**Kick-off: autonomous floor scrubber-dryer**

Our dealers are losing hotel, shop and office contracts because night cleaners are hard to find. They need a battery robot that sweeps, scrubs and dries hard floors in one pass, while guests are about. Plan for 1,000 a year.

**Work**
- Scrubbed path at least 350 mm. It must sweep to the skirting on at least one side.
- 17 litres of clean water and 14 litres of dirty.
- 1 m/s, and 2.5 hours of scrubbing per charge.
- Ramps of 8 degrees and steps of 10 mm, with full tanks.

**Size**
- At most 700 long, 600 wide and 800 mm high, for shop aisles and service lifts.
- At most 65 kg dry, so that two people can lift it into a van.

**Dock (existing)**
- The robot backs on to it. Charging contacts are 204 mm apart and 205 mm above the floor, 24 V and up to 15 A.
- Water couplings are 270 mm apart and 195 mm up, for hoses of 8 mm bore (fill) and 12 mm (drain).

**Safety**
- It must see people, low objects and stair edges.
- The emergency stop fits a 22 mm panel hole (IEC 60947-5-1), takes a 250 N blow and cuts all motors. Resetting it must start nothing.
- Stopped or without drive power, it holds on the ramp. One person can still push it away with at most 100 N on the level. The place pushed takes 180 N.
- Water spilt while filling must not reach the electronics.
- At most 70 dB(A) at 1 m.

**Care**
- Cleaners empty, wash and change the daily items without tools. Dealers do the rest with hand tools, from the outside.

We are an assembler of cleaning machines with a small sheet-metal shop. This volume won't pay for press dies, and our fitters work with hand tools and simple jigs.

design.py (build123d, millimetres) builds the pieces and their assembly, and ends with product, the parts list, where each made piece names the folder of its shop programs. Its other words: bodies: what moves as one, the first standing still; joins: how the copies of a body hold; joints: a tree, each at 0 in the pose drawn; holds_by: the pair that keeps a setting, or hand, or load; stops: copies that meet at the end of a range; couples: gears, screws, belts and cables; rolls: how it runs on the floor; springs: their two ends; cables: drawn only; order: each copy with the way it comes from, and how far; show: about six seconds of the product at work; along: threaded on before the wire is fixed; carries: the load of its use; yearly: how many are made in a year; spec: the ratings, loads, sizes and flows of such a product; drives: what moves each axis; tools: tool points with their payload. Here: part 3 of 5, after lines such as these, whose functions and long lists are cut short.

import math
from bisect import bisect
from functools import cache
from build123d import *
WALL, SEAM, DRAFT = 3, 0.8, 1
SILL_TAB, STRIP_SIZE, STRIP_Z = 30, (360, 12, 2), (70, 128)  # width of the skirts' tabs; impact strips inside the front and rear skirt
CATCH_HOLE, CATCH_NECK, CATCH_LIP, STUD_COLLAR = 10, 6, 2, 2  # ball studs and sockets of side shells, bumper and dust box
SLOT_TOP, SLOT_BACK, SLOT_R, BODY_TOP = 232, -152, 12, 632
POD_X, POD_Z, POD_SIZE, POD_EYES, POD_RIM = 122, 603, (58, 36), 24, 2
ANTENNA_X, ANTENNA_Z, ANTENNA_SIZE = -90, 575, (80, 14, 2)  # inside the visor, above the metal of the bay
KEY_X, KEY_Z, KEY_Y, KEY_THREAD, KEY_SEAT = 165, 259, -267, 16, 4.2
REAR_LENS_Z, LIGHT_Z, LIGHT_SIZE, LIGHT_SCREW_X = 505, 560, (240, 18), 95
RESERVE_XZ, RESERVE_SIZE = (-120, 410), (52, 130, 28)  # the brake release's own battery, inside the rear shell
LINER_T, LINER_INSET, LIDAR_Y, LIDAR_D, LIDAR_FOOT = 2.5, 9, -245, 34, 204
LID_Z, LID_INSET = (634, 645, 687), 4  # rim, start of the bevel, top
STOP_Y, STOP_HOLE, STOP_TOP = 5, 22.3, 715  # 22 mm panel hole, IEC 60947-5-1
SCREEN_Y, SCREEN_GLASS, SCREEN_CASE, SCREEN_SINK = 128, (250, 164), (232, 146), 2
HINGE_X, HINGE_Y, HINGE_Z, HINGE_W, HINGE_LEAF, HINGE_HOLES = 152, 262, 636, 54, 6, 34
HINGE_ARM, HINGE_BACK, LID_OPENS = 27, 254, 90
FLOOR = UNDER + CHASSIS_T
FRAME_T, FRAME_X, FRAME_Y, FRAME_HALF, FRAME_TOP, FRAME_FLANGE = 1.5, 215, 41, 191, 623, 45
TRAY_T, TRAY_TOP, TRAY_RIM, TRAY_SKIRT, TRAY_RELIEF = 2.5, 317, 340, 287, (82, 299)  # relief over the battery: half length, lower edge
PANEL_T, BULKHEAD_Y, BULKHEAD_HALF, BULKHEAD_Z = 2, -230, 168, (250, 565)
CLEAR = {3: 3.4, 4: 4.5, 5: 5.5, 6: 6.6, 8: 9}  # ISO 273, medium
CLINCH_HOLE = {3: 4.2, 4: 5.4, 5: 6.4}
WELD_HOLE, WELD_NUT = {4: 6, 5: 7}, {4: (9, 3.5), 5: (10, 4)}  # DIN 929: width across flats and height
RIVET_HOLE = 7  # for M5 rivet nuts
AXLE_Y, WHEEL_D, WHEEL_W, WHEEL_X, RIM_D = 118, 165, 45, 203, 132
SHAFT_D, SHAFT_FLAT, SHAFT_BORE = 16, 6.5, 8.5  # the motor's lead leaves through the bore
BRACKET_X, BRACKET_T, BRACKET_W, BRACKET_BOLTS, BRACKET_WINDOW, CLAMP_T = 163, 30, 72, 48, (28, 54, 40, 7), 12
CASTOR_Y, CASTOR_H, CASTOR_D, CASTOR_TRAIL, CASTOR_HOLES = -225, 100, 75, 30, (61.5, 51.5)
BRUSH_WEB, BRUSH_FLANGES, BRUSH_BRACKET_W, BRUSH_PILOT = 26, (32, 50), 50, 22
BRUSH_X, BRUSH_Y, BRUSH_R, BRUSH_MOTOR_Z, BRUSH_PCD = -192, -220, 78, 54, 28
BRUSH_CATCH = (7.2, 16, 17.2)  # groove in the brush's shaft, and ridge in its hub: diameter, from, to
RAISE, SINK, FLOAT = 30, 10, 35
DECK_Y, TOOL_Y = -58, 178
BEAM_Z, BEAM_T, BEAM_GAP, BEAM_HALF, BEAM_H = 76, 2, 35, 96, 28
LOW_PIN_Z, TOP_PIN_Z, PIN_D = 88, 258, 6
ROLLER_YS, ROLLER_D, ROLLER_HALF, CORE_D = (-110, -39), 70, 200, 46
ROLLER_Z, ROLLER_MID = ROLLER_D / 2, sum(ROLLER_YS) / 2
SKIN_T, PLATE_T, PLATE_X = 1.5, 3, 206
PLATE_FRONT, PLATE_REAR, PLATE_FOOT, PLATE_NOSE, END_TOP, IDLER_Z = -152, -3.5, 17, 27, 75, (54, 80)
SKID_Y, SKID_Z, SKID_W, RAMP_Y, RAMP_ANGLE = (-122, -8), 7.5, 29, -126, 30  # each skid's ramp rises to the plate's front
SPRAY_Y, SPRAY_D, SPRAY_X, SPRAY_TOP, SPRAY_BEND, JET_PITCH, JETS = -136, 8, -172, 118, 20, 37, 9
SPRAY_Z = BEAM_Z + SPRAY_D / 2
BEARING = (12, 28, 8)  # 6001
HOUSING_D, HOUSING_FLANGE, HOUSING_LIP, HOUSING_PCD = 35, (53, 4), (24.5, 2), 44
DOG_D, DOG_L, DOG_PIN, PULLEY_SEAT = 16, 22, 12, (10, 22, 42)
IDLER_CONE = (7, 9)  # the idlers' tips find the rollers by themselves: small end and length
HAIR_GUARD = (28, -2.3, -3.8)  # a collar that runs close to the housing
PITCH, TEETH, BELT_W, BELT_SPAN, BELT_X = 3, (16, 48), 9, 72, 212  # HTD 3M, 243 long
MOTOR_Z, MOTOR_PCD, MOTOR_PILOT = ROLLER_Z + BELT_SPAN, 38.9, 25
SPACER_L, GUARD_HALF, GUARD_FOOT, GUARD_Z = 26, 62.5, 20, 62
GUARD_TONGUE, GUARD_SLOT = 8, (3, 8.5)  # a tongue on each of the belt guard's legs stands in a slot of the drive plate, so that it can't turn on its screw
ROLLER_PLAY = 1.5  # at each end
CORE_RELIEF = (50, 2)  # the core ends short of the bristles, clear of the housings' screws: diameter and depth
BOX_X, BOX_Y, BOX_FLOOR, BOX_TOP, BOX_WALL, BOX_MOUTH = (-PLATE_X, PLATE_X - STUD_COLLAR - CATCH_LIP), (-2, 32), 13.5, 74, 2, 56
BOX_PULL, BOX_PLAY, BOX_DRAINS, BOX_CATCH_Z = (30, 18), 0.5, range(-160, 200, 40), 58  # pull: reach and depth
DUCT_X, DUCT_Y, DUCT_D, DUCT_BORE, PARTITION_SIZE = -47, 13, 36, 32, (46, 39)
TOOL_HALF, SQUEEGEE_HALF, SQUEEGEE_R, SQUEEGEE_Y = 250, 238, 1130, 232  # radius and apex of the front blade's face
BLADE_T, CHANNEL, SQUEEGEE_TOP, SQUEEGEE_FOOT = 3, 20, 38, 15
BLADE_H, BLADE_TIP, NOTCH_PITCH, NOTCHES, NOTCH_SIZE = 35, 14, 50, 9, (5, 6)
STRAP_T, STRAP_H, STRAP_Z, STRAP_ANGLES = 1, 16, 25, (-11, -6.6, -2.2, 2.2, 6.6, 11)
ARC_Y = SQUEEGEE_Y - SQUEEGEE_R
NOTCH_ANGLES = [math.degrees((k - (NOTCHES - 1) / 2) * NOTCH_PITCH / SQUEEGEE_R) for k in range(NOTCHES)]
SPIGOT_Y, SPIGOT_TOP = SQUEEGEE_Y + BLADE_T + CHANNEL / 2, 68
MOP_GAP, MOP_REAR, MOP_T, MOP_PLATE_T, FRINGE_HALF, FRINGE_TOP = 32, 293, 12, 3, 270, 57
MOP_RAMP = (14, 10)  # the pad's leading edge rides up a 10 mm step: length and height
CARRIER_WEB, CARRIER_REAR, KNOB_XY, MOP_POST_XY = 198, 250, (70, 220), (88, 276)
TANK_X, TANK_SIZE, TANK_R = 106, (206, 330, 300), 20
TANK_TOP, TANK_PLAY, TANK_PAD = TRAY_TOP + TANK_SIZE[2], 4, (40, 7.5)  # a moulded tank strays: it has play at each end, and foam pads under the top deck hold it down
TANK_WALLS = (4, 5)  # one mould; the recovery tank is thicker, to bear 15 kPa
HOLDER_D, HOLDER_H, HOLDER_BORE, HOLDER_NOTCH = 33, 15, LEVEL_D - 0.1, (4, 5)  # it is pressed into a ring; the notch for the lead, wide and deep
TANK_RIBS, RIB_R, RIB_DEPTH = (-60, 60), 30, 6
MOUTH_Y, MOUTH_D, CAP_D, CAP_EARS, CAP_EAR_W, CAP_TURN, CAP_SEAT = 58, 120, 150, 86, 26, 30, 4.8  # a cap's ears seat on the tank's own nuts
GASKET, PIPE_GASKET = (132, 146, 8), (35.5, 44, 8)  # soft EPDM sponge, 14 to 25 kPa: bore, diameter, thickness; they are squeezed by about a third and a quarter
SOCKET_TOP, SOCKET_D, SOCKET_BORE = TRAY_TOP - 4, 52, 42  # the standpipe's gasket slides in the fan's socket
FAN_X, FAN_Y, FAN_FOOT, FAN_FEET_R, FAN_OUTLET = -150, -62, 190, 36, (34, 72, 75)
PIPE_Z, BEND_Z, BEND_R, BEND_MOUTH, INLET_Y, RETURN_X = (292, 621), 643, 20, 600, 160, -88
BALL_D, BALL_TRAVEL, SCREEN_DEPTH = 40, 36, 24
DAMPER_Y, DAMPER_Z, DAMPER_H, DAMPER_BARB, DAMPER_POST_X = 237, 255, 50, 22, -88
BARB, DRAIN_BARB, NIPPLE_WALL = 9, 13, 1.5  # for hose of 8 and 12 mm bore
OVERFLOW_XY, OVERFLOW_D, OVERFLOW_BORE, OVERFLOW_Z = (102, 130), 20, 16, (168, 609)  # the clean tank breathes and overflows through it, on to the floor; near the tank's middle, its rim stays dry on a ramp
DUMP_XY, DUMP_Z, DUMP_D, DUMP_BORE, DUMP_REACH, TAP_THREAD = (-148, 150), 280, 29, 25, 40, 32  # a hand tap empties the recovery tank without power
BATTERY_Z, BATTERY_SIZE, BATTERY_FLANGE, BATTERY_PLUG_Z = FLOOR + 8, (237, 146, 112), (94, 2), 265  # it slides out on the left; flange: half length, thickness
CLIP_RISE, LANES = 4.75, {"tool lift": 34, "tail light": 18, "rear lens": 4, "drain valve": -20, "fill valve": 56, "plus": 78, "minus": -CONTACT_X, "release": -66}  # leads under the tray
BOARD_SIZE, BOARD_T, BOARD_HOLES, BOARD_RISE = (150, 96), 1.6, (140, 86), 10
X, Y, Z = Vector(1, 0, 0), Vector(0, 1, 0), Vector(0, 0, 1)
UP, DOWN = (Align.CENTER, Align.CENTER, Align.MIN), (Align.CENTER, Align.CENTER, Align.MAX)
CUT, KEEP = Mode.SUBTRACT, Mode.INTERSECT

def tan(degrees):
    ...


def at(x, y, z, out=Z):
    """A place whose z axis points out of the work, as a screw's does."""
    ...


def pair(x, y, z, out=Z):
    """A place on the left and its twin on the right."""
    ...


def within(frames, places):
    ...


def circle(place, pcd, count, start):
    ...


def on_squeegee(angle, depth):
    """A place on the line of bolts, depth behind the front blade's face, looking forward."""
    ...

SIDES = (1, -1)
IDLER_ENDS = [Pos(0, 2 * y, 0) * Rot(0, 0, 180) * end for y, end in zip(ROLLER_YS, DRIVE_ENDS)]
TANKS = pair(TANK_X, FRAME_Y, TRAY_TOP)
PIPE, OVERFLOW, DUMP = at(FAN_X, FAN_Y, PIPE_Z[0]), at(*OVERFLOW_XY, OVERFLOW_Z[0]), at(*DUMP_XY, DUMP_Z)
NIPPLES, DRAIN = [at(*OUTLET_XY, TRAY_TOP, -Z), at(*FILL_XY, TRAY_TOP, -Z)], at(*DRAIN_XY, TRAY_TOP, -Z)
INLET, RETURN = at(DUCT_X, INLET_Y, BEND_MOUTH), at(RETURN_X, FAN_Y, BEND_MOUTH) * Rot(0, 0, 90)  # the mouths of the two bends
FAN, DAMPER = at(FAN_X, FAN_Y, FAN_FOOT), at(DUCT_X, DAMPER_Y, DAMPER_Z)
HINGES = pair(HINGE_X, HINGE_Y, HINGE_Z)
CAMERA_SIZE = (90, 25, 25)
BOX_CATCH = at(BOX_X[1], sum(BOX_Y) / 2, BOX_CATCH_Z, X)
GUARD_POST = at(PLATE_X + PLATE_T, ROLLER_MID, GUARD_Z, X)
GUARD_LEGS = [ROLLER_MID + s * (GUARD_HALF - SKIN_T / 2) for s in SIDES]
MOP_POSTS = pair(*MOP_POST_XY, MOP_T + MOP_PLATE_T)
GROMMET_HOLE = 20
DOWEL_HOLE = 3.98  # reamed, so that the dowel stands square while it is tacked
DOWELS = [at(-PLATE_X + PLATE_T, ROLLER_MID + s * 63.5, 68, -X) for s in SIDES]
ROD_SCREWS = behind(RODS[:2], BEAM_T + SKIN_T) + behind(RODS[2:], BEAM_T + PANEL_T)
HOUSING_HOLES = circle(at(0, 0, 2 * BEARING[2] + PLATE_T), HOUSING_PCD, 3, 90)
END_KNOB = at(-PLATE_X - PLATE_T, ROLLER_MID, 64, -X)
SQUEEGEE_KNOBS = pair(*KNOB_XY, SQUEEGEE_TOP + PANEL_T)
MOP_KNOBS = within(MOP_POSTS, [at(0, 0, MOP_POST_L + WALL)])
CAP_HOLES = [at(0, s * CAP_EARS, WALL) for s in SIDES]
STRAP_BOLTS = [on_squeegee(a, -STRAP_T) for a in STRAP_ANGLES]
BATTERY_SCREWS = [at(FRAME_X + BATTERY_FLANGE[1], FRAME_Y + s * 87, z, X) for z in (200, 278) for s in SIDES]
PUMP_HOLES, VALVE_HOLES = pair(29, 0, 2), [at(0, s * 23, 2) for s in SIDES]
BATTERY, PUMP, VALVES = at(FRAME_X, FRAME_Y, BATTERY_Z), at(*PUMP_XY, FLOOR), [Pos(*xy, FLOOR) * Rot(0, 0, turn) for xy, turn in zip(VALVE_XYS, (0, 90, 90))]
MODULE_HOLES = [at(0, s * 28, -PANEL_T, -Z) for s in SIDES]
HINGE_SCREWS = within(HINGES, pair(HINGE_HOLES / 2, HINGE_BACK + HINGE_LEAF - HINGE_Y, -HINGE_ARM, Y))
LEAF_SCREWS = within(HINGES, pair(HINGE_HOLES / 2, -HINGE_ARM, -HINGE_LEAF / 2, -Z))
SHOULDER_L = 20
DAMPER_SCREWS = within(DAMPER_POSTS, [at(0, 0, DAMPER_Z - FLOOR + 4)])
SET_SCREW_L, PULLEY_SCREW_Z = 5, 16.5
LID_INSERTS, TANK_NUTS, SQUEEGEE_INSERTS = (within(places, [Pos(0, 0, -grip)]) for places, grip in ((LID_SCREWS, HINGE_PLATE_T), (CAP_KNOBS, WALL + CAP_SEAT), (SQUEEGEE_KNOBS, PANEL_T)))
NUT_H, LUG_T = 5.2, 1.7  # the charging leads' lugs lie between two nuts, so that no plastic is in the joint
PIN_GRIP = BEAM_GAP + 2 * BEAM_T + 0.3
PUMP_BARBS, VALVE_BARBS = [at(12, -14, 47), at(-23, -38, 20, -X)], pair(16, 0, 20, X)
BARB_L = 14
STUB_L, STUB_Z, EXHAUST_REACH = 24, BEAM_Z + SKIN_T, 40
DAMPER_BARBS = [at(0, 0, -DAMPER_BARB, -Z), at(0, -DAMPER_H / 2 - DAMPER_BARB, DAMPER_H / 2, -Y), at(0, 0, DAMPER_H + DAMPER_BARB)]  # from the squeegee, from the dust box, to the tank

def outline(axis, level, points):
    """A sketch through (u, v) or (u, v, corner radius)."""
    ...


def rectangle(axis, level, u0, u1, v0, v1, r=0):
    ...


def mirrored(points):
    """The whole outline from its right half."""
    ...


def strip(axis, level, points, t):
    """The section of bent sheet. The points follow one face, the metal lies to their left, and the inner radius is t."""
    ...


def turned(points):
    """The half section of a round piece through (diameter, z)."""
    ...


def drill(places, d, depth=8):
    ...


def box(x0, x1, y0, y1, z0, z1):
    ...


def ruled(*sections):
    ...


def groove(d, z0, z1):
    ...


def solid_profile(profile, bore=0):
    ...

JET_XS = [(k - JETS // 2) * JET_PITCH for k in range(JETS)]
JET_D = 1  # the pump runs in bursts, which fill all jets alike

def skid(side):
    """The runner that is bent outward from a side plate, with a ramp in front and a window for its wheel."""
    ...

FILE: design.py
def make_idler_frame():
    with BuildPart() as plate:
        extrude(rectangle("X", -PLATE_X, PLATE_FRONT, PLATE_REAR, *IDLER_Z, 1.5), PLATE_T, dir=X)
        drill(IDLER_ENDS, ROLLER_D + 4, 30)  # the rollers pass out here
        drill(DOWELS, DOWEL_HOLE)
        drill([END_KNOB], WELD_HOLE[5])
    return plate.part


def make_end_plate():
    shape = [(SKID_Y[0], PLATE_FOOT), (PLATE_REAR, PLATE_FOOT, 2), (PLATE_REAR, END_TOP, 4), (PLATE_FRONT, END_TOP, 4), (PLATE_FRONT, PLATE_NOSE, 3)]
    with BuildPart() as plate:
        extrude(outline("X", -PLATE_X, shape), PLATE_T, dir=-X)
        skid(-1)
        drill(IDLER_ENDS, HOUSING_LIP[0], 22)
        drill(within(IDLER_ENDS, HOUSING_HOLES), CLEAR[4], 4)
        drill(DOWELS, 4.3)
        drill([END_KNOB], CLEAR[5])
    return plate.part


def make_belt_guard():  # it stands above the skid, and low enough for the front skirt to slide off over it
    near, far = PLATE_X + PLATE_T + 1.5, PLATE_X + PLATE_T + SPACER_L + SKIN_T
    front, rear, top = ROLLER_MID - GUARD_HALF, ROLLER_MID + GUARD_HALF, MOTOR_Z + 14.5
    with BuildPart() as guard:
        extrude(strip("Z", GUARD_FOOT, [(near, front), (far, front), (far, rear), (near, rear)], SKIN_T), top - 5 - GUARD_FOOT, dir=Z)
        extrude(strip("Y", front + 5, [(far, MOTOR_Z), (far, top), (near + 2, top)], SKIN_T), rear - front - 10, dir=Y)
        half, lead_in = GUARD_TONGUE / 2, 1
        tongue = [(x, GUARD_Z + z) for x, z in ((near, -half), (near, half), (PLATE_X + lead_in, half), (PLATE_X, half - lead_in), (PLATE_X, lead_in - half), (PLATE_X + lead_in, -half))]
        for y in GUARD_LEGS:
            extrude(outline("Y", y - SKIN_T / 2, tongue), SKIN_T, dir=Y)
        drill([GUARD_POST], CLEAR[5], 40)
    return guard.part


def make_spray_bar():  # its far end is welded shut against the drive plate
    with BuildPart() as bar:
        with BuildLine():
            FilletPolyline((PLATE_X, SPRAY_Y, SPRAY_Z), (SPRAY_X, SPRAY_Y, SPRAY_Z), (SPRAY_X, SPRAY_Y, SPRAY_TOP), radius=SPRAY_BEND)
        with BuildSketch(at(PLATE_X, SPRAY_Y, SPRAY_Z, X)):
            Circle(SPRAY_D / 2)
            Circle(SPRAY_D / 2 - 1, mode=CUT)
        sweep()
        drill([at(x, SPRAY_Y, BEAM_Z) for x in JET_XS], JET_D, 2)
    return bar.part


def tube(d, bore, length):
    with BuildPart() as pipe:
        with BuildSketch():
            Circle(d / 2)
            Circle(bore / 2, mode=CUT)
        extrude(amount=length)
    return pipe.part


def make_duct_stub():
    return tube(DUCT_D, DUCT_BORE, STUB_L)


SEAT_L = 2 * BEARING[2]
HOUSING_PROFILE = [(HOUSING_FLANGE[0], SEAT_L), (HOUSING_FLANGE[0], SEAT_L - HOUSING_FLANGE[1]), (HOUSING_D, SEAT_L - HOUSING_FLANGE[1]), (HOUSING_D, 1 - HOUSING_LIP[1]), (HOUSING_D - 2, -HOUSING_LIP[1])]
HOUSING_BORE = [(BEARING[1] + 1, SEAT_L), (BEARING[1], SEAT_L - 0.5), (BEARING[1], 0), (HOUSING_LIP[0], 0), (HOUSING_LIP[0], -HOUSING_LIP[1])]
SPINDLE_GROOVE, SPINDLE_FLAT = (8, SEAT_L, SEAT_L + 1.05), (4.5, 9)  # DIN 6799 size 8; the flat's height and length


@cache
def make_bearing_housing():  # for two 6001 bearings
    with BuildPart() as housing:
        revolve(turned(HOUSING_PROFILE + HOUSING_BORE[::-1]), Axis.Z)
        drill(HOUSING_HOLES, 4)  # tapped M4
    return housing.part


def spindle_profile(driven):
    (d, start, end), seat = PULLEY_SEAT, BEARING[0] + 0.01  # k6
    tail = [(d - 1, end), (d - 0.02, end - 0.5), (d - 0.02, start), (BEARING[0] - 1, start), (seat, start - 0.5)] if driven else [(BEARING[0] - 1, SEAT_L + 3), (seat, SEAT_L + 2.5)]
    guard, near, far = HAIR_GUARD
    tip, cone = (DOG_D - 4, 2) if driven else IDLER_CONE
    return tail + [(seat, 0), (DOG_D, 0), (DOG_D, near), (guard, near), (guard, far), (DOG_D, far), (DOG_D, cone - DOG_L), (tip, -DOG_L)]


@cache
def make_idler_spindle():
    with BuildPart() as spindle:
        revolve(solid_profile(spindle_profile(False)), Axis.Z)
        groove(*SPINDLE_GROOVE)
    return spindle.part


@cache
def make_drive_spindle():
    with BuildPart() as spindle:
        revolve(solid_profile(spindle_profile(True)), Axis.Z)
        groove(*SPINDLE_GROOVE)
        drill([at(0, 0, -DOG_PIN, X)], 4, DOG_D)  # for the spring pin
        add(box(SPINDLE_FLAT[0], 10, -10, 10, PULLEY_SEAT[2] - SPINDLE_FLAT[1], PULLEY_SEAT[2]), mode=CUT)
    return spindle.part


def stud_head(sheet):
    """A ball stud from its tip to its collar, for a socket in a sheet of this thickness."""
    neck = STUD_COLLAR + 2 * CATCH_LIP + sheet
    return [(3, neck + 5.5), (7.5, neck + 2.5), (7.5, neck + 1.5), (CATCH_NECK, neck), (CATCH_NECK, STUD_COLLAR), (10, STUD_COLLAR), (10, 0)]


BOX_STUD = [*stud_head(WALL), (5, 0), (5, -PLATE_T)]


def make_box_stud():
    with BuildPart() as stud:
        revolve(solid_profile(BOX_STUD), Axis.Z)
    return stud.part


def box_form(wall, end, low, top):
    sections = []
    for z in (low, top):
        d = (BOX_TOP - z) * tan(DRAFT)
        sections.append(rectangle("Z", z, BOX_X[0] + wall + d, BOX_X[1] - end - d, BOX_Y[0] + wall + d, BOX_Y[1] - wall - d, 6 - wall - d))
    return ruled(*sections)


def box_room():
    return box_form(BOX_WALL, WALL, BOX_FLOOR + BOX_WALL, BOX_TOP + 1)


def box_mouth():
    return ruled(*(rectangle("Z", z, BOX_X[0] + 9 - d, BOX_X[1] - 9 + d, BOX_Y[0] - 5, BOX_Y[0] + 10) for z, d in ((BOX_MOUTH, 0), (BOX_TOP + 1, 2))))


def make_dust_box(drilled=True):  # 0.45 litres
    (reach, deep), end, (front, rear) = BOX_PULL, BOX_X[0], BOX_Y
    with BuildPart() as bin_:
        add(box_form(0, 0, BOX_FLOOR, BOX_TOP))
        extrude(outline("Y", front, [(BOX_X[1] - 4, BOX_FLOOR), (BOX_X[1], BOX_FLOOR), (BOX_X[1], BOX_FLOOR + 2.5)]), rear - front, dir=Y, mode=CUT)  # lead-in
        extrude(rectangle("Z", BOX_TOP, end - reach, end + 1, front + 4, rear - 4), BOX_WALL, dir=-Z)  # the pull, with a lip for the fingers
        loft([rectangle("Z", z, end - reach + k, end - reach + BOX_WALL - k, front + 4 + k, rear - 4 - k) for z, k in ((BOX_TOP - BOX_WALL, 0), (BOX_TOP - deep, 0.25))])
        add([box_room(), box_mouth()], mode=CUT)
        drill([at(x, (front + rear) / 2, BOX_FLOOR) for x in BOX_DRAINS], 3, 2 * BOX_WALL)  # scrubbing water runs out
        if drilled:
            drill([BOX_CATCH], CATCH_HOLE, 2 * WALL)
    return bin_.part


def make_dust_partition():  # a grille under the duct stub
    with BuildPart() as plate:
        with BuildSketch():
            RectangleRounded(*PARTITION_SIZE, 4)
            for x, long in ((-11, 20), (-5.5, 28), (0, 31), (5.5, 28), (11, 20)):
                with Locations((x, 0)):
                    SlotOverall(long, 3.8, rotation=90, mode=CUT)
        extrude(amount=SKIN_T)
    return plate.part


# Rear tool

def sector(z, near, far, half):
    """The squeegee's plan between two depths behind the front blade's face."""
    arc = lambda depth: [Vector(x, ARC_Y + math.sqrt((SQUEEGEE_R + depth) ** 2 - x * x), z) for x in (-half, 0, half)]
    a, b = arc(near), arc(far)[::-1]
    return Face(Wire([Edge.make_three_point_arc(*a), Edge.make_line(a[2], b[0]), Edge.make_three_point_arc(*b), Edge.make_line(b[2], a[0])]))

def channel_form(inset, top=BLADE_H, foot=SQUEEGEE_FOOT):
    """The squeegee's two walls, outside or inset; they thin toward their foot."""
    thin = lambda z: (BLADE_H - z) * tan(0.6) * (1 - 2 * inset / WALL)
    return ruled(*(sector(z, BLADE_T + inset + thin(z), BLADE_T + CHANNEL - inset - thin(z), SQUEEGEE_HALF - inset - thin(z)) for z in (foot, top)))


def make_squeegee_body(drilled=True):
    with BuildPart() as body:
        add(channel_form(0))
        add(channel_form(WALL), mode=CUT)
        extrude(sector(BLADE_H, -STRAP_T, CHANNEL + 2 * BLADE_T + STRAP_T, SQUEEGEE_HALF + 0.5), WALL, dir=Z)
        with BuildSketch(Plane.XY.offset(BLADE_H)):
            with Locations((0, SPIGOT_Y)):
                Circle(DUCT_D / 2 + 2)
            with Locations([(p.position.X, p.position.Y + 4) for p in SQUEEGEE_KNOBS]):
                RectangleRounded(20, 26, 6)
            with Locations([(p.position.X, p.position.Y - 10) for p in MOP_POSTS]):  # ears that carry the mop
                RectangleRounded(26, 42, 10)
        extrude(amount=WALL)
        with Locations((0, SPIGOT_Y, SQUEEGEE_TOP)):  # spigot for 32 mm bore hose with a cuff
            Cone(DUCT_D / 2 + 0.3, DUCT_D / 2, SPIGOT_TOP - SQUEEGEE_TOP, align=UP)
            Cone(DUCT_BORE / 2 - 0.3, DUCT_BORE / 2, SPIGOT_TOP - SQUEEGEE_TOP, align=UP, mode=CUT)
        with BuildSketch(Plane.XY.offset(BLADE_H)):
            with Locations((0, SPIGOT_Y)):
                SlotOverall(30, CHANNEL - 2 * WALL - 1)
        extrude(amount=WALL, mode=CUT)
        for angle in STRAP_ANGLES:  # a rib on each side of a bolt carries its squeeze across the channel
            for x in (-4.5, 4.5):
                rib = outline("Z", 0, [(x + u, v) for u, v in mirrored([(0.8, -5), (1.1, BLADE_H - STRAP_Z)])])
                extrude(on_squeegee(angle, BLADE_T + CHANNEL / 2) * rib, (CHANNEL - WALL) / 2, both=True)
        with Locations(*SQUEEGEE_INSERTS):
            Cone(5.4, 5.5, 9, align=DOWN)
        drill(SQUEEGEE_INSERTS, 6, 10)
        drill(MOP_KNOBS, CLEAR[5], WALL)
        if drilled:
            drill(STRAP_BOLTS, CLEAR[4], 40)
    return body.part


BLADE_DEPTHS, STRAP_DEPTHS = (0, BLADE_T + CHANNEL), (-STRAP_T, 2 * BLADE_T + CHANNEL)
SHOULDER_HALF, STRAP_HALF = SQUEEGEE_HALF + 1, SQUEEGEE_HALF - 4


def arc_angle(depth, half):
    """Half the angle of a strip on the squeegee that reaches half to each side."""
    return math.degrees(math.asin(half / (SQUEEGEE_R + depth)))


def curved_strip(depth, t, z0, z1, half):
    angle = arc_angle(depth, half)
    revolve(Pos(0, ARC_Y, 0) * Rot(0, 0, -angle) * rectangle("X", 0, SQUEEGEE_R + depth, SQUEEGEE_R + depth + t, z0, z1), Axis((0, ARC_Y, 0), Z), 2 * angle)


def blade(depth, notches):
    with BuildPart() as rubber:
        curved_strip(depth, BLADE_T, 0, BLADE_H, SHOULDER_HALF)
        curved_strip(depth, BLADE_T, 0, BLADE_TIP, TOOL_HALF)  # the tips pass under the bumper
        drill(STRAP_BOLTS, CLEAR[4], 40)
        for angle in notches:  # let the water in
            with Locations(on_squeegee(angle, depth) * Pos(0, -STRAP_Z, 0)):
                Box(NOTCH_SIZE[0], 2 * NOTCH_SIZE[1], 10, mode=CUT)
    return rubber.part


def make_front_blade():
    return blade(BLADE_DEPTHS[0], NOTCH_ANGLES)


def make_rear_blade():
    return blade(BLADE_DEPTHS[1], [])


def strap(depth):
    with BuildPart() as band:
        curved_strip(depth, STRAP_T, STRAP_Z - STRAP_H / 2, STRAP_Z + STRAP_H / 2, STRAP_HALF)
        drill(STRAP_BOLTS, CLEAR[4], 40)
    return band.part


def make_front_strap():
    return strap(STRAP_DEPTHS[0])


def make_rear_strap():
    return strap(STRAP_DEPTHS[1])


def make_tool_carrier():  # its slots are open: with two thumb screws eased, squeegee and mop slide out rearward, hose and all
    low, (x, y), r = SQUEEGEE_TOP + PANEL_T, KNOB_XY, CLEAR[5] / 2
    with BuildPart() as carrier:
        extrude(strip("X", -BEAM_HALF, [(CARRIER_REAR, low), (CARRIER_WEB, low), (CARRIER_WEB, BEAM_Z), (TOOL_Y - 20, BEAM_Z)], PANEL_T), 2 * BEAM_HALF, dir=X)
        drill([at(0, SPIGOT_Y, low)], DUCT_D + 6)
        add(box(-DUCT_D / 2 - 3, DUCT_D / 2 + 3, SPIGOT_Y, CARRIER_REAR, SQUEEGEE_TOP, low), mode=CUT)
        drill(SQUEEGEE_KNOBS, CLEAR[5])
        for s in SIDES:
            extrude(outline("Z", low, [(s * x + u, v) for u, v in mirrored([(r, y), (r, y + 12), (r + 6, CARRIER_REAR)])]), PANEL_T, dir=-Z, mode=CUT)
        drill(ROD_SCREWS[2:], CLEAR[6])
    return carrier.part


def mop_plan(z, half, rear, r):
    with BuildSketch(Plane.XY.offset(z)) as sketch:
        add(outline("Z", 0, mirrored([(half, SQUEEGEE_Y - 20), (half, rear, r)])))
        with Locations((0, ARC_Y)):
            Circle(SQUEEGEE_R + MOP_GAP, mode=CUT)
    return sketch.sketch


def make_mop_plate():
    with BuildPart() as plate:
        extrude(mop_plan(MOP_T, TOOL_HALF - 4, MOP_REAR - 2, 25), MOP_PLATE_T, dir=Z)
        drill(MOP_POSTS, CLEAR[5])
    return plate.part


# Tanks

def tank_form(inset):
    wide, long, high = TANK_SIZE
    with BuildPart() as form:
        with Locations((0, 0, high / 2)):
            Box(wide - 2 * inset, long - 2 * inset, high - 2 * inset)
        fillet(form.edges(), TANK_R - inset)
        with Locations([(s * (wide / 2 + RIB_R - RIB_DEPTH), y, 0) for s in SIDES for y in TANK_RIBS]):
            Cylinder(RIB_R + inset, high, align=UP, mode=CUT)
    return form.part


def tank_ports(k):
    """Holes of the clean tank (0) or the recovery tank (1), but for the mouth: place on the outside and diameter."""
    floor, top = (lambda p: at(p.position.X, p.position.Y, TRAY_TOP, -Z)), (lambda p: at(p.position.X, p.position.Y, TANK_TOP))
    clean = [(p, BARB + 5) for p in NIPPLES] + [(floor(OVERFLOW), OVERFLOW_D + 0.2)]
    dirty = [(DRAIN, DRAIN_BARB + 5), (floor(DUMP), DUMP_D + 0.2)] + [(p, DUCT_D + 0.2) for p in (floor(PIPE), top(PIPE), top(INLET), top(RETURN))]
    return [(TANKS[k].inverse() * p, d) for p, d in [(p, RIVET_HOLE) for p in TANK_NUTS[2 * k:2 * k + 2]] + (clean, dirty)[k]]


def tank(k):
    with BuildPart() as shell:
        add(tank_form(0))
        add(tank_form(TANK_WALLS[k]), mode=CUT)
        drill([at(0, MOUTH_Y - FRAME_Y, TANK_SIZE[2])], MOUTH_D)
        for place, d in tank_ports(k):
            drill([place], d)
    return shell.part


def make_clean_tank():  # 17 litres to the upper sensor
    return tank(0)


def make_recovery_tank():  # 14 litres, to the level sensor
    return tank(1)


CAP_SPIGOT, CAP_ROOT_R, CAP_GRIP = (MOUTH_D - 2, 22), 1, (140, 20)
CAP_RIB_X, CAP_RIB_TOE = 10, (6, 4)  # two ribs run from ear to ear, and end below the thumb screws' heads: height and half length of that end


@cache
def make_tank_cap():
    with BuildPart() as cap:
        with BuildSketch():
            Circle(CAP_D / 2)
            SlotCenterToCenter(2 * CAP_EARS, CAP_EAR_W, rotation=90)
        extrude(amount=WALL)
        with Locations(*within(CAP_HOLES, [Pos(0, 0, -WALL)])):  # these meet the heads of the tank's nuts, and set the gasket's squeeze
            Cone(5.4, 5.5, CAP_SEAT - RIVET_NUT[0][1], align=DOWN)
        d, deep = CAP_SPIGOT
        revolve(turned([(d, 0), (d - 1, -deep), (d - 4, -deep), (d - 4.6, 0)]), Axis.Z)
        fillet(cap.edges(Select.LAST).filter_by(GeomType.CIRCLE).group_by(Axis.Z)[-1], CAP_ROOT_R)
        long, high = CAP_GRIP
        loft([rectangle("Z", z, -half, half, -t, t) for z, t, half in ((WALL, 1.1, long / 2), (WALL + high, 0.8, long / 2 - 6))])
        toe, run = CAP_RIB_TOE
        for x in (s * CAP_RIB_X for s in SIDES):  # ribs and grip carry the screws' pull to the gasket all round
            loft([rectangle("Z", WALL + z, x - t, x + t, -half, half) for z, t, half in ((0, 1.1, CAP_EARS + run), (toe, 1, CAP_EARS - run), (high, 0.8, d / 2))], ruled=True)
        top = cap.faces().filter_by(Plane.XY).filter_by_position(Axis.Z, WALL / 2, WALL + 1)[0]
        fillet(top.inner_wires()[0].edges(), CAP_ROOT_R)
        drill(CAP_HOLES, CLEAR[5])
    return cap.part


@cache
def make_cap_gasket():
    bore, d, t = GASKET
    return tube(d, bore, t)


@cache
def make_tank_pad():
    with BuildPart() as pad:
        Cylinder(TANK_PAD[0] / 2, TANK_PAD[1], align=UP)
    return pad.part


def make_pipe_gasket():
    bore, d, t = PIPE_GASKET
    return tube(d, bore, t)


def make_standpipe():  # welded into the tank's floor and top, which it stays
    return tube(DUCT_D, DUCT_BORE, PIPE_Z[1] - PIPE_Z[0])


def make_overflow_pipe():
    return tube(OVERFLOW_D, OVERFLOW_BORE, OVERFLOW_Z[1] - OVERFLOW_Z[0])


def nipple_profile(d):
    return [(d - 1, 27), (d, 22), (d, 3), (d + 15, 3), (d + 15, 0), (d + 4.8, 0), (d + 4.8, -TANK_WALLS[0])]


def nipple(d):
    """A hose tail that is spin-welded into a tank."""
    with BuildPart() as tail:
        revolve(solid_profile(nipple_profile(d), d - 2 * NIPPLE_WALL), Axis.Z)
    return tail.part


@cache
def make_tank_nipple():
    return nipple(BARB)


def make_drain_nipple():
    return nipple(DRAIN_BARB)


HOLDER_INSIDE = [(HOLDER_BORE + 1, HOLDER_H), (HOLDER_BORE, HOLDER_H - 1), (HOLDER_BORE, 0)]


@cache
def make_sensor_holder():
    """A ring that is welded on a tank and holds a level sensor flat against the wall."""
    wide, deep = HOLDER_NOTCH
    with BuildPart() as holder:
        revolve(turned([*HOLDER_INSIDE, (HOLDER_D, 0), (HOLDER_D, HOLDER_H)]), Axis.Z)
        extrude(rectangle("Z", HOLDER_H - deep, 0, HOLDER_D, -wide / 2, wide / 2), deep, dir=Z, mode=CUT)
    return holder.part


# Circuit boards

def board():
    with BuildPart() as pcb:
        with BuildSketch():
            Rectangle(*BOARD_SIZE)
            with GridLocations(*BOARD_HOLES, 2, 2):
                Circle(1.6, mode=CUT)
        extrude(amount=BOARD_T)
    return pcb.part


def make_power_board():
    return board()


def make_control_board():
    return board()


# Standard parts

@cache
def spun(*points):
    with BuildPart() as part:
        revolve(turned(points), Axis.Z)
    return part.part


def solid(profile):
    return spun((0, profile[0][1]), *profile, (0, profile[-1][1]))


def ring(d, bore, z0, z1):
    return spun((bore, z0), (d, z0), (d, z1), (bore, z1))


@cache
def screw(kind, d, length):
    """Head above z = 0, shank below."""
    head, high = {"ISO7380": {3: (5.7, 1.65), 4: (7.6, 2.2), 5: (9.5, 2.75), 6: (10.5, 3.3), 8: (14, 4.4)}, "ISO4762": {4: (7, 4), 8: (13, 8)}, "TAPPING": {4.2: (8, 3.4)}, "DIN653": {5: (20, 4)}}[kind][d]
    crown = [(head * 0.55, high), (head, high * 0.3)] if kind in ("ISO7380", "TAPPING") else [(head - 0.8, high), (head, high - 0.4)]
    tip = [(d, 3.3 - length), (0.8, -length)] if kind == "TAPPING" else [(d, 0.5 - length), (d - 1, -length)]
    with BuildPart() as part:
        revolve(solid_profile([*crown, (head, 0), (d, 0), *tip]), Axis.Z)
        if kind == "DIN653":  # knurl
            with PolarLocations(head / 2 + 0.3, 12):
                Cylinder(1, high, align=UP, mode=CUT)
        else:
            with BuildSketch(Plane.XY.offset(high)):
                RegularPolygon(0.3 * d if kind != "ISO4762" else 0.375 * d, 6, major_radius=False)
            extrude(amount=-0.55 * high, mode=CUT)
    return part.part


@cache
def high_thumb_screw(length):  # DIN 464 M5
    with BuildPart() as part:
        revolve(solid_profile([(19.2, 11.5), (20, 11.1), (20, 7.5), (10, 7.5), (10, 0), (5, 0), (5, 0.5 - length), (4, -length)]), Axis.Z)
        with PolarLocations(10.3, 12):  # knurl
            Cylinder(1, 11.5, align=UP, mode=CUT)
    return part.part


@cache
def shoulder_screw():  # ISO 7379, 6 with M5
    with BuildPart() as part:
        revolve(solid_profile([(9.2, 4.5), (10, 4.1), (10, 0), (5.98, 0), (5.98, -SHOULDER_L), (5, -SHOULDER_L), (5, -SHOULDER_L - 9), (4, -SHOULDER_L - 9.5)]), Axis.Z)
        with BuildSketch(Plane.XY.offset(4.5)):
            RegularPolygon(1.5, 6, major_radius=False)
        extrude(amount=-2.5, mode=CUT)
    return part.part


@cache
def nut(d, flats, high):
    with BuildPart() as part:
        with BuildSketch():
            RegularPolygon(flats / 2, 6, major_radius=False)
            Circle(d / 2, mode=CUT)
        extrude(amount=high)
    return part.part


@cache
def weld_nut(d):
    with BuildPart() as part:
        add(nut(d, *WELD_NUT[d]))
        add(ring(WELD_HOLE[d] - 0.1, d, -0.6, 0))
    return part.part


@cache
def lock_nut():  # ISO 7040 M8
    with BuildPart() as part:
        add(nut(8, 13, 6.8))
        add(spun((8, 6.8), (12.2, 6.8), (10.4, 9.2), (8, 9.2)))
    return part.part


@cache
def make_lug():
    with BuildPart() as lug:
        with BuildSketch():
            with Locations((3, 0)):
                SlotOverall(16, 10)
            Circle(3.2, mode=CUT)
        extrude(amount=LUG_T)
        with Locations(at(8, 0, 2.75, X)):
            Cylinder(2.7, 10, align=UP)
    return lug.part


@cache
def make_cable_clip():
    with BuildPart() as clip:
        Box(12, 14, 1.2, align=UP)
        with Locations(at(0, 0, CLIP_RISE, Y)):
            Cylinder(4.4, 8)
            Hole(3.2)
    return clip.part


def grommet(t, hole=GROMMET_HOLE, bore=GROMMET_HOLE - 5):
    lip = hole + 2.4
    return spun((bore, 2), (lip - 2, 2), (lip, 0), (hole, 0), (hole, -t), (lip, -t), (lip - 2, -t - 2), (bore, -t - 2))


def stud_socket(t):
    return spun((CATCH_NECK + 1.5, CATCH_LIP), (14, CATCH_LIP), (14, 0), (CATCH_HOLE, 0), (CATCH_HOLE, -t), (12.4, -t), (10.4, -t - CATCH_LIP), (CATCH_NECK, -t - CATCH_LIP), (CATCH_NECK, 1))


def ball_stud(t):
    return solid([*stud_head(t), (4.2, 0), (4.2, -10), (3, -11)])


def clinch_nut(d):
    body = {4: 7.9, 5: 8.7}[d]
    return spun((d, 2), (body, 2), (body, 0), (CLINCH_HOLE[d], 0), (CLINCH_HOLE[d], -0.9), (d, -0.9))


@cache
def e_clip(d, outside, t):
    with BuildPart() as part:
        with BuildSketch():
            Circle(outside / 2)
            Circle(d / 2, mode=CUT)
            with Locations((outside / 2, 0)):
                Rectangle(outside, 0.85 * d, mode=CUT)
        extrude(amount=t)
    return part.part


@cache
def clevis_pin():
    with BuildPart() as pin:
        revolve(solid_profile([(9, 2), (10, 1.5), (10, 0), (PIN_D - 0.05, 0), (PIN_D - 0.05, -PIN_GRIP - 2.5), (PIN_D - 1, -PIN_GRIP - 3)]), Axis.Z)
        groove(4, -PIN_GRIP - 0.75, -PIN_GRIP)  # DIN 6799 size 4
    return pin.part


@cache
def post(d, flats, length, stud):
    """Hexagon standoff: stud below z = 0, tapped hole at the top."""
    with BuildPart() as part:
        with BuildSketch():
            RegularPolygon(flats / 2, 6, major_radius=False)
        extrude(amount=length)
        Cylinder(d / 2, stud, align=DOWN)
        drill([at(0, 0, length)], d, 12)
    return part.part


# Bought units, drawn by their outsides

@cache
def make_hub_stator():
    end = BRACKET_X - BRACKET_T / 2 - 2 - WHEEL_X
    with BuildPart() as stator:
        revolve(turned([(SHAFT_BORE, end), (SHAFT_D - 0.05, end), (SHAFT_D - 0.05, -4), (112, -4), (112, 14), (0, 14), (0, -20), (SHAFT_BORE, -20)]), Axis.Z)
        add(box(SHAFT_FLAT, 10, -10, 10, end, -WHEEL_W / 2 - 1), mode=CUT)
    return stator.part


@cache
def make_hub_rotor():
    w = WHEEL_W / 2
    with BuildPart() as rotor:
        revolve(turned([(0, w - 4), (96, w - 4), (108, w), (RIM_D, w), (RIM_D, -w), (112, -w), (104, 2 - w), (SHAFT_D, 2 - w), (SHAFT_D, -14.1), (113, -14.1), (113, 14.1), (0, 14.1)]), Axis.Z)
    return rotor.part


def make_hub_tyre():
    w = WHEEL_W / 2
    return spun((RIM_D, -w), (WHEEL_D, -w, 8), (WHEEL_D, w, 8), (RIM_D, w))


def make_castor_top():
    with BuildPart() as top:
        with BuildSketch():
            RectangleRounded(77, 67, 6)
            with GridLocations(*CASTOR_HOLES, 2, 2):
                Circle(4.1, mode=CUT)
        extrude(amount=-2.5)
        revolve(turned([(0, -2.5), (36, -2.5), (46, -6.9), (10, -6.9), (10, -14.1), (15, -14.1), (12, -16.5), (0, -16.5)]), Axis.Z)  # upper race and king pin
    return top.part


CASTOR_AXLE = at(0, CASTOR_TRAIL, CASTOR_D / 2 - CASTOR_H, X)


def make_castor_fork():
    crown, axle = -11.5, CASTOR_D / 2 - CASTOR_H
    with BuildPart() as fork:
        extrude(strip("Y", -30, mirrored([(18.5, -80), (18.5, crown)]), 2.5), 80, dir=Y)
        extrude(outline("X", -20, [(-25, crown), (25, crown), (CASTOR_TRAIL + 13, axle - 10, 8), (CASTOR_TRAIL - 6, axle - 10, 8), (-25, crown - 9)]), 40, dir=X, mode=KEEP)
        with Locations((0, 0, crown)):  # lower race
            Cone(25, 23, 4.5, align=UP)
        drill([at(0, 0, crown)], 10.1, 6)
        with Locations(CASTOR_AXLE):
            Cylinder(4, 50)
        with BuildSketch(*(CASTOR_AXLE * Pos(0, 0, z) for z in (18.5, -23.5))):
            RegularPolygon(6.5, 6, major_radius=False)
        extrude(amount=5)
    return fork.part


def make_castor_wheel():
    return spun(*[(d, s * z, r) for s in SIDES for d, z, r in [(8.1, 15.9, 0), (18, 15.9, 0), (18, 6, 0), (52, 6, 0), (56, 12.5, 0), (CASTOR_D, 12.5, 4)][::s]])


def make_brush_gearbox():
    with BuildPart() as motor:
        revolve(turned([(0, -92), (12, -92), (12, -90), (35.8, -90), (35.8, -33), (36, -33), (36, 0), (BRUSH_PILOT, 0), (BRUSH_PILOT, 2.5), (8.1, 2.5), (8.1, -7), (0, -7)]), Axis.Z)
        drill(circle(Pos(), BRUSH_PCD, 4, 45), 3, 7)
    return motor.part


@cache
def flatted_shaft(start, end, flat):
    with BuildPart() as shaft:
        revolve(turned([(0, start), (8, start), (8, end - 0.4), (7.2, end), (0, end)]), Axis.Z)
        add(box(flat, 5, -5, 5, end - 15, end), mode=CUT)
    return shaft.part


def make_brush_shaft():
    with BuildPart() as shaft:
        add(flatted_shaft(-7, 20, 3))
        groove(*BRUSH_CATCH)
    return shaft.part


def make_side_brush():
    """A hub with eight bundles of bristles, drawn as the floor bends them; its z axis points down from the gearbox."""
    floor = BRUSH_MOTOR_Z
    with BuildPart() as brush:
        ridge, low, high = BRUSH_CATCH
        revolve(turned([(8.05, 5), (20, 5), (20, 14), (64, 14), (68, 28), (0, 28), (0, 21), (8.05, 21), (8.05, high), (ridge, high), (ridge, low), (8.05, low)]), Axis.Z)
        add(box(3.05, 5, -3, 3, 6, 21))  # bears on the shaft's flat
        tuft = outline("Y", -1.2, [(28, floor - 39), (58, floor - 27), (BRUSH_R, floor - 2), (BRUSH_R - 2, floor), (72, floor), (52, floor - 18), (28, floor - 27)])
        add([Rot(0, 0, 45 * k + 5.5 * j + 8) * Solid.extrude(tuft, Y * 2.4) for k in range(8) for j in range(5)])
    return brush.part


@cache
def make_actuator_case():
    with BuildPart() as case:
        with BuildSketch(Plane.XY.offset(-10)):
            with Locations((17, 0)):
                SlotOverall(67, 33)
        extrude(amount=-30)
        Box(18, 22, 12, align=DOWN)
        Cylinder(9, BEAM_GAP - 0.4, rotation=(90, 0, 0))
        with Locations((0, 0, -40)):
            Cylinder(14, 82, align=DOWN)
        with Locations((34, 0, -40)):  # motor
            Cylinder(15.5, 60, align=DOWN)
        with Locations((0, 0, -42)):
            Cylinder(8.05, 90, align=DOWN, mode=CUT)
        drill([at(0, 0, 0, Y)], PIN_D + 0.05, 20)
    return case.part


@cache
def make_actuator_rod():
    with BuildPart() as rod:
        Cylinder(8, TOP_PIN_Z - 42 - LOW_PIN_Z - RAISE, align=UP)
        Cylinder(9, BEAM_GAP - 0.4, rotation=(90, 0, 0))
        Box(20, 22, LOW_PIN_Z - BEAM_Z - BEAM_T - 0.05, align=DOWN)
        drill([at(0, 0, 0, Y)], PIN_D + 0.05, 20)
    return rod.part


@cache
def make_roller():
    with BuildPart() as roller:
        with BuildSketch():
            Circle(CORE_D / 2)
            with PolarLocations(0, 16):  # rows of bristles
                Polygon((CORE_D / 2 - 1, -1.5), (ROLLER_D / 2 - 0.2, -3.5), (ROLLER_D / 2 - 0.2, 3.5), (CORE_D / 2 - 1, 1.5), align=None)
        extrude(amount=ROLLER_HALF, both=True)
        ends = [at(0, 0, s * ROLLER_HALF) for s in SIDES]
        bearing = ROLLER_HALF - PLATE_X + SEAT_L + ROLLER_PLAY
        recess = bearing - HAIR_GUARD[2]
        drill(ends, *CORE_RELIEF)
        drill(ends, HOUSING_D + 4, recess)
        drill(ends, DOG_D + 0.2, bearing + DOG_L)
        for s in SIDES:  # slot for the cross pin, with a flared mouth
            slot = mirrored([(9, recess), (2.2, recess + 4.5), (2.2, bearing + DOG_PIN + 3.5)])
            extrude(outline("X", -16, [(u, s * (ROLLER_HALF - depth)) for u, depth in slot]), 32, dir=X, mode=CUT)
    return roller.part


@cache
def make_roller_motor():
    with BuildPart() as motor:
        revolve(turned([(0, -80), (55, -80), (57, -79), (57, 0), (MOTOR_PILOT, 0), (MOTOR_PILOT, 2), (8.1, 2), (8.1, -60), (0, -60)]), Axis.Z)
        drill(circle(Pos(), MOTOR_PCD, 4, 45), 4, 7)
    return motor.part


PULLEY_FACE, PULLEY_FLANGE, PULLEY_L = 10.3, 1.2, 20.2
pulley_r = lambda teeth: teeth * PITCH / (2 * math.pi) - 0.38


@cache
def pulley(teeth, bore, hub, flange):
    r, top = pulley_r(teeth), PULLEY_FLANGE + PULLEY_FACE
    with BuildPart() as wheel:
        with BuildSketch(Plane.XY.offset(PULLEY_FLANGE)):
            Circle(r)
            with PolarLocations(r - 0.3, teeth):
                Circle(0.95, mode=CUT)
        extrude(amount=PULLEY_FACE)
        with Locations((0, 0, 0), (0, 0, top)):
            Cylinder(r + flange, PULLEY_FLANGE, align=UP)
        with Locations((0, 0, top)):
            Cylinder(hub / 2, PULLEY_L - top, align=UP)
        Hole(bore / 2)
        drill([at(hub / 2, 0, PULLEY_SCREW_Z, X)], 4, hub / 2 - 1)
    return wheel.part


@cache
def make_belt():
    """In the large pulley's frame; the small one lies along y. Teeth are drawn on the free runs."""
    small, large = map(pulley_r, TEETH)
    lean = math.asin((large - small) / BELT_SPAN)

    def loop(out):
        a, b = ((c + (r + out) * Vector(math.cos(lean), math.sin(lean))) for c, r in ((Vector(), large), (Vector(0, BELT_SPAN), small)))
        twin = lambda p: Vector(-p.X, p.Y)
        return Wire([Edge.make_line(a, b), Edge.make_three_point_arc(b, (0, BELT_SPAN + small + out), twin(b)), Edge.make_line(twin(b), twin(a)), Edge.make_three_point_arc(twin(a), (0, -large - out), a)])

    with BuildPart() as belt:
        with BuildSketch(Plane.XY.offset(PULLEY_FLANGE + (PULLEY_FACE - BELT_W) / 2)):
            add(Face(loop(1.3), [loop(0)]))
            with Locations([(s * (large * math.cos(lean) - u * math.sin(lean) - 0.2), large * math.sin(lean) + u * math.cos(lean)) for s in SIDES for u in range(12, 63, PITCH)]):
                Circle(0.9)
        extrude(amount=BELT_W)
    return belt.part


def make_mop():
    """A microfibre pad with a fringe at each end."""
    wall = TOOL_HALF + 1
    with BuildPart() as mop:
        extrude(mop_plan(0, wall + 1, MOP_REAR, 18), MOP_T, dir=Z)
        with Locations((0, ARC_Y, 0)):
            Cone(SQUEEGEE_R + MOP_GAP + MOP_RAMP[0], SQUEEGEE_R + MOP_GAP - 1, MOP_RAMP[1], align=UP, mode=CUT)
        for s in SIDES:
            extrude(outline("X", s * wall, [(226, 0), (266, 0), (266, FRINGE_TOP - 8), (232, FRINGE_TOP)]), 3, dir=X * s)
            tuft = lambda z, reach: [(s * (wall + 1), z - 2), (s * (reach - 2), z - 8.5), (s * reach, z - 3.5), (s * (wall + 1), z + 3)]
            add([Solid.extrude(outline("Y", y + 1.5 * (k % 2), tuft(9 + 8 * k, FRINGE_HALF - 1.6 * (5 - k))), Y * (4.6 - 1.5 * (k % 2))) for y in range(230, 264, 6) for k in range(6)])
        drill(MOP_POSTS, 11, 8)
    return mop.part


def make_battery():
    """Its origin lies under the back of its flange."""
    (wide, long, high), (half, t) = BATTERY_SIZE, BATTERY_FLANGE
    with BuildPart() as pack:
        extrude(rectangle("X", 0, -long / 2, long / 2, 0, high, 8), wide, dir=-X)
        extrude(rectangle("X", 0, -half, half, 7, high - 7, 4), t, dir=X)
        drill(within([BATTERY.inverse()], BATTERY_SCREWS), CLEAR[5], t)
        add(box(t, t + 18, -64, -24, BATTERY_PLUG_Z - BATTERY_Z - 20, BATTERY_PLUG_Z - BATTERY_Z + 9))  # plug, with the data pins
        extrude(strip("Z", high / 2 - 24, [(t, -45), (t + 20, -45), (t + 20, 55), (t, 55)], 3), 14, dir=Z)  # handle
    return pack.part


def make_reserve_battery():
    with BuildPart() as pack:
        Box(*RESERVE_SIZE, align=UP)
        fillet(pack.edges().filter_by(Axis.Z), 4)
    return pack.part


def barbs(places, d):
    with Locations(*places):
        Cylinder(d / 2, BARB_L, align=UP)
        Cylinder(d / 2 - 1.5, BARB_L, align=UP, mode=CUT)


def make_pump():
    with BuildPart() as pump:
        extrude(rectangle("Z", 0, -35, 35, -12, 12, 4), 2, dir=Z)
        add(box(-23, 23, -45, -8, 1, 47))
        with Locations(at(0, -8, 24, Y)):
            Cylinder(21, 50, align=UP)
        barbs(PUMP_BARBS, BARB)
        drill(PUMP_HOLES, CLEAR[4], 3)
    return pump.part


def make_water_valve():
    with BuildPart() as valve:
        extrude(rectangle("Z", 0, -10, 10, -29, 29, 4), 2, dir=Z)
        add(box(-16, 16, -12, 12, 2, 30))
        with Locations((0, 0, 30)):  # coil
            Cylinder(14, 34, align=UP)
        barbs(VALVE_BARBS, BARB)
        drill(VALVE_HOLES, CLEAR[4], 3)
    return valve.part


def make_drain_valve():
    with BuildPart() as valve:
        extrude(rectangle("Z", 0, -10, 10, -29, 29, 4), 2, dir=Z)
        add(box(-16, 16, -15, 15, 2, 36))
        extrude(rectangle("Z", 36, -26, 26, -17, 17, 5), 38, dir=Z)  # motor
        barbs(VALVE_BARBS, DRAIN_BARB)
        drill(VALVE_HOLES, CLEAR[4], 3)
    return valve.part


def make_fan():
    top, floor, (x, reach, z) = SOCKET_TOP - FAN_FOOT, PIPE_Z[0] - FAN_FOOT - 3, FAN_OUTLET
    socket = [(SOCKET_D, 95), (SOCKET_D, top), (SOCKET_D - 1, top), (SOCKET_BORE, top - 4), (SOCKET_BORE, floor), (DUCT_BORE, floor)]
    with BuildPart() as fan:
        revolve(turned([(0, 0), (84, 0), (84, 8), (64, 8), (64, 55), (106, 55, 6), (106, 95, 6), *socket, (DUCT_BORE, 88), (94, 88), (94, 62), (0, 62)]), Axis.Z)
        with Locations(at(x, reach, z, Y)):  # outlet
            Cylinder(DUCT_D / 2, reach, align=DOWN)
            Cylinder(DUCT_BORE / 2, reach, align=DOWN, mode=CUT)
        drill(circle(Pos(), 2 * FAN_FEET_R, 3, 0), 4, 7)
    return fan.part


def make_fan_mount():
    high = FAN_FOOT - FLOOR
    return spun((4, 0), (15, 0), (15, high), (4, high), (4, high + 6), (0, high + 6), (0, 7), (4, 7))


def make_damper():
    """A three-way valve: it gives the suction either to the squeegee or to the dust box."""
    r = DAMPER_H / 2
    with BuildPart() as valve:
        Cylinder(r, DAMPER_H, align=UP)
        extrude(rectangle("Z", 0, DAMPER_POST_X - DUCT_X - 7, 0, -21, 21, 5), 4, dir=Z)
        add(box(r - 5, r + 27, -17, 17, 8, 48))  # motor
        for d, mode in ((DUCT_D, Mode.ADD), (DUCT_BORE, CUT)):
            with Locations(*DAMPER_BARBS):
                Cylinder(d / 2, DAMPER_BARB + r, align=DOWN, mode=mode)
        drill(within([DAMPER.inverse()], DAMPER_SCREWS), CLEAR[4])
    return valve.part


def elbow(d, bore, *corners):
    """A moulded pipe fitting that starts upright and turns through these (y, z)."""
    with BuildPart() as fitting:
        with BuildLine():
            FilletPolyline(*((0, y, z) for y, z in corners), radius=BEND_R)
        with BuildSketch(Plane.XY.offset(corners[0][1])):
            Circle(d / 2)
            Circle(bore / 2, mode=CUT)
        sweep()
    return fitting.part


def return_bend(span, end):
    return elbow(DUCT_D, DUCT_BORE, (0, 0), (0, BEND_Z - BEND_MOUTH), (span, BEND_Z - BEND_MOUTH), (span, end - BEND_MOUTH))


COLLAR_D, GRIP_D = 41, DUCT_D - 1.8  # the rubber of collars and cuffs is stretched 5%


def strainer(d, depth, slots):
    """A cage with openings all round; its rubber collar is pushed 10 onto a pipe, up to a shoulder."""
    end = 10 + depth
    with BuildPart() as cup:
        revolve(turned([(COLLAR_D, 10), (COLLAR_D, 0), (COLLAR_D + 4, 0), (COLLAR_D + 4, 10), (d, 10), (d, end), (0, end), (0, end - 2), (d - 4, end - 2), (d - 4, 12), (DUCT_D, 12), (DUCT_BORE, 10)]), Axis.Z)
        with PolarLocations(d / 2, slots):
            with Locations((0, 0, 14)):
                Box(6, 4, depth - 8, align=UP, mode=CUT)
    return cup.part


def make_dump_tap():
    with BuildPart() as tap:
        revolve(solid_profile([(DUMP_D + 2, 25), (DUMP_D + 2, 20), (38, 20), (38, 4), (44, 4), (44, 0), (TAP_THREAD, 0), (TAP_THREAD, -14), (DUMP_D, -14), (DUMP_D, -34)], DUMP_BORE), Axis.Z)
        add(box(-3, 3, -24, -18, 9, 15))
        add(box(-20, 20, -30, -24, 9, 15))  # handle
    return tap.part


def make_float_ball():
    with BuildPart() as ball:
        Sphere(BALL_D / 2)
    return ball.part


@cache
def make_impact_strip():
    with BuildPart() as band:
        Box(*STRIP_SIZE, align=UP)
    return band.part

def module(wide, high, deep, fins):
    """A cased unit on the bulkhead, with two tapped holes in its back."""
    with BuildPart() as case:
        Box(wide, high, deep, align=UP)
        fillet(case.edges().filter_by(Axis.Z), 4)
        if fins:
            with Locations((0, 0, deep)):
                with GridLocations(10, 0, fins, 1):
                    Box(5, high, 12, mode=CUT)
        drill(MODULE_HOLES, 4, 10)
    return case.part


@cache
def make_depth_camera():
    wide, high, deep = CAMERA_SIZE
    with BuildPart() as camera:
        with BuildSketch():
            RectangleRounded(wide, high, 8)
        extrude(amount=-deep)
        for x, d in ((-24, 9), (-2, 5), (22, 9)):
            drill([at(x, 0, 0)], d, 1)
        drill(pair(22.5, 0, -deep), 3, 6)
    return camera.part


def make_lidar():
    base = SLOT_TOP + 1 - BULKHEAD_Z[0]
    with BuildPart() as lidar:
        extrude(rectangle("Z", 0, -26, 26, -18, 18, 6), -base, dir=-Z)
        revolve(turned([(0, base), (LIDAR_D, base), (LIDAR_D - 2, LIDAR_FOOT - BULKHEAD_Z[0], 3), (0, LIDAR_FOOT - BULKHEAD_Z[0])]), Axis.Z)
        drill(pair(21, 0, 0), 3, 6)
    return lidar.part


@cache
def make_pod():
    with BuildPart() as pod:
        with BuildSketch():
            SlotOverall(*(size - 2 * POD_RIM for size in POD_SIZE))
        extrude(amount=-15.5)
        with BuildSketch():
            SlotOverall(*POD_SIZE)
        extrude(amount=1.5)
        chamfer(pod.edges().group_by(Axis.Z)[-1], 0.6)
        with BuildSketch(Plane.XY.offset(1.5)):
            with GridLocations(POD_EYES, 0, 2, 1):
                Circle(11.5)
                Circle(9.8, mode=CUT)
        extrude(amount=-3, mode=CUT)
    return pod.part


def make_key_switch():
    with BuildPart() as lock:
        revolve(solid_profile([(17, 4), (19, 3), (19, 0), (KEY_THREAD, 0), (KEY_THREAD, -22)]), Axis.Z)
        extrude(rectangle("Z", 2.4, -3.5, 3.5, -18, -8, 1), 1.4, dir=Z)  # tab of the dust cover
        with Locations((0, 0, 4)):
            Box(1.6, 8, 4, mode=CUT)
    return lock.part


def make_screen():
    with BuildPart() as screen:
        with BuildSketch():
            RectangleRounded(*SCREEN_GLASS, 6)
        extrude(amount=SCREEN_SINK)
        with BuildSketch():
            RectangleRounded(*SCREEN_CASE, 4)
        extrude(amount=-18)
    return screen.part


def make_antenna():
    long, wide, t = ANTENNA_SIZE
    with BuildPart() as antenna:
        with BuildSketch():
            RectangleRounded(long, wide, 2)
        extrude(amount=t)
    return antenna.part


def make_tail_light():
    with BuildPart() as light:
        with BuildSketch():
            SlotOverall(*LIGHT_SIZE)
        extrude(amount=8)
        fillet(light.edges().group_by(Axis.Z)[-1], 2)
        drill(pair(LIGHT_SCREW_X, 0, 0), 4, 6.5)
    return light.part


KNUCKLE_R, KNUCKLE_HALF = 6.5, 15


@cache
def make_hinge_base():
    back = HINGE_BACK - HINGE_Y
    with BuildPart() as leaf:
        add(box(-HINGE_W / 2, HINGE_W / 2, back, back + HINGE_LEAF, -HINGE_ARM - 8, -7))
        for a, b in ((-HINGE_W / 2, -KNUCKLE_HALF), (KNUCKLE_HALF, HINGE_W / 2)):
            add(box(a, b, -6, back + HINGE_LEAF, -8, 0))
            with Locations(at(a, 0, 0, X)):
                Cylinder(KNUCKLE_R, b - a, align=UP)
        Cylinder(3, HINGE_W, rotation=(0, 90, 0))
        drill(within([HINGES[0].inverse()], HINGE_SCREWS[:2]), CLEAR[5])
    return leaf.part


@cache
def make_hinge_leaf():
    half, t = KNUCKLE_HALF - 0.1, HINGE_LEAF / 2
    with BuildPart() as leaf:
        add(box(-HINGE_W / 2, HINGE_W / 2, -HINGE_ARM - 8, -7.5, -t, t))
        add(box(-half, half, -8, 0, -t, t))
        add(box(-half, half, 0, 11, HINGE_BACK + HINGE_LEAF - HINGE_Y, t))  # heel: the open stop
        Cylinder(KNUCKLE_R, 2 * half, rotation=(0, 90, 0))
        drill([at(0, 0, 0, X)], 6.05, half + 1)
        drill(within([HINGES[0].inverse()], LEAF_SCREWS[:2]), CLEAR[5])
    return leaf.part


STOP_RISE = STOP_TOP - LID_Z[2]
STOP_BODY = [(20.1, 12), (26, 12), (28, 11), (28, 0), (22, 0), (22, -13), (20, -13), (20, -42), (0, -42), (0, 5), (20.1, 5)]
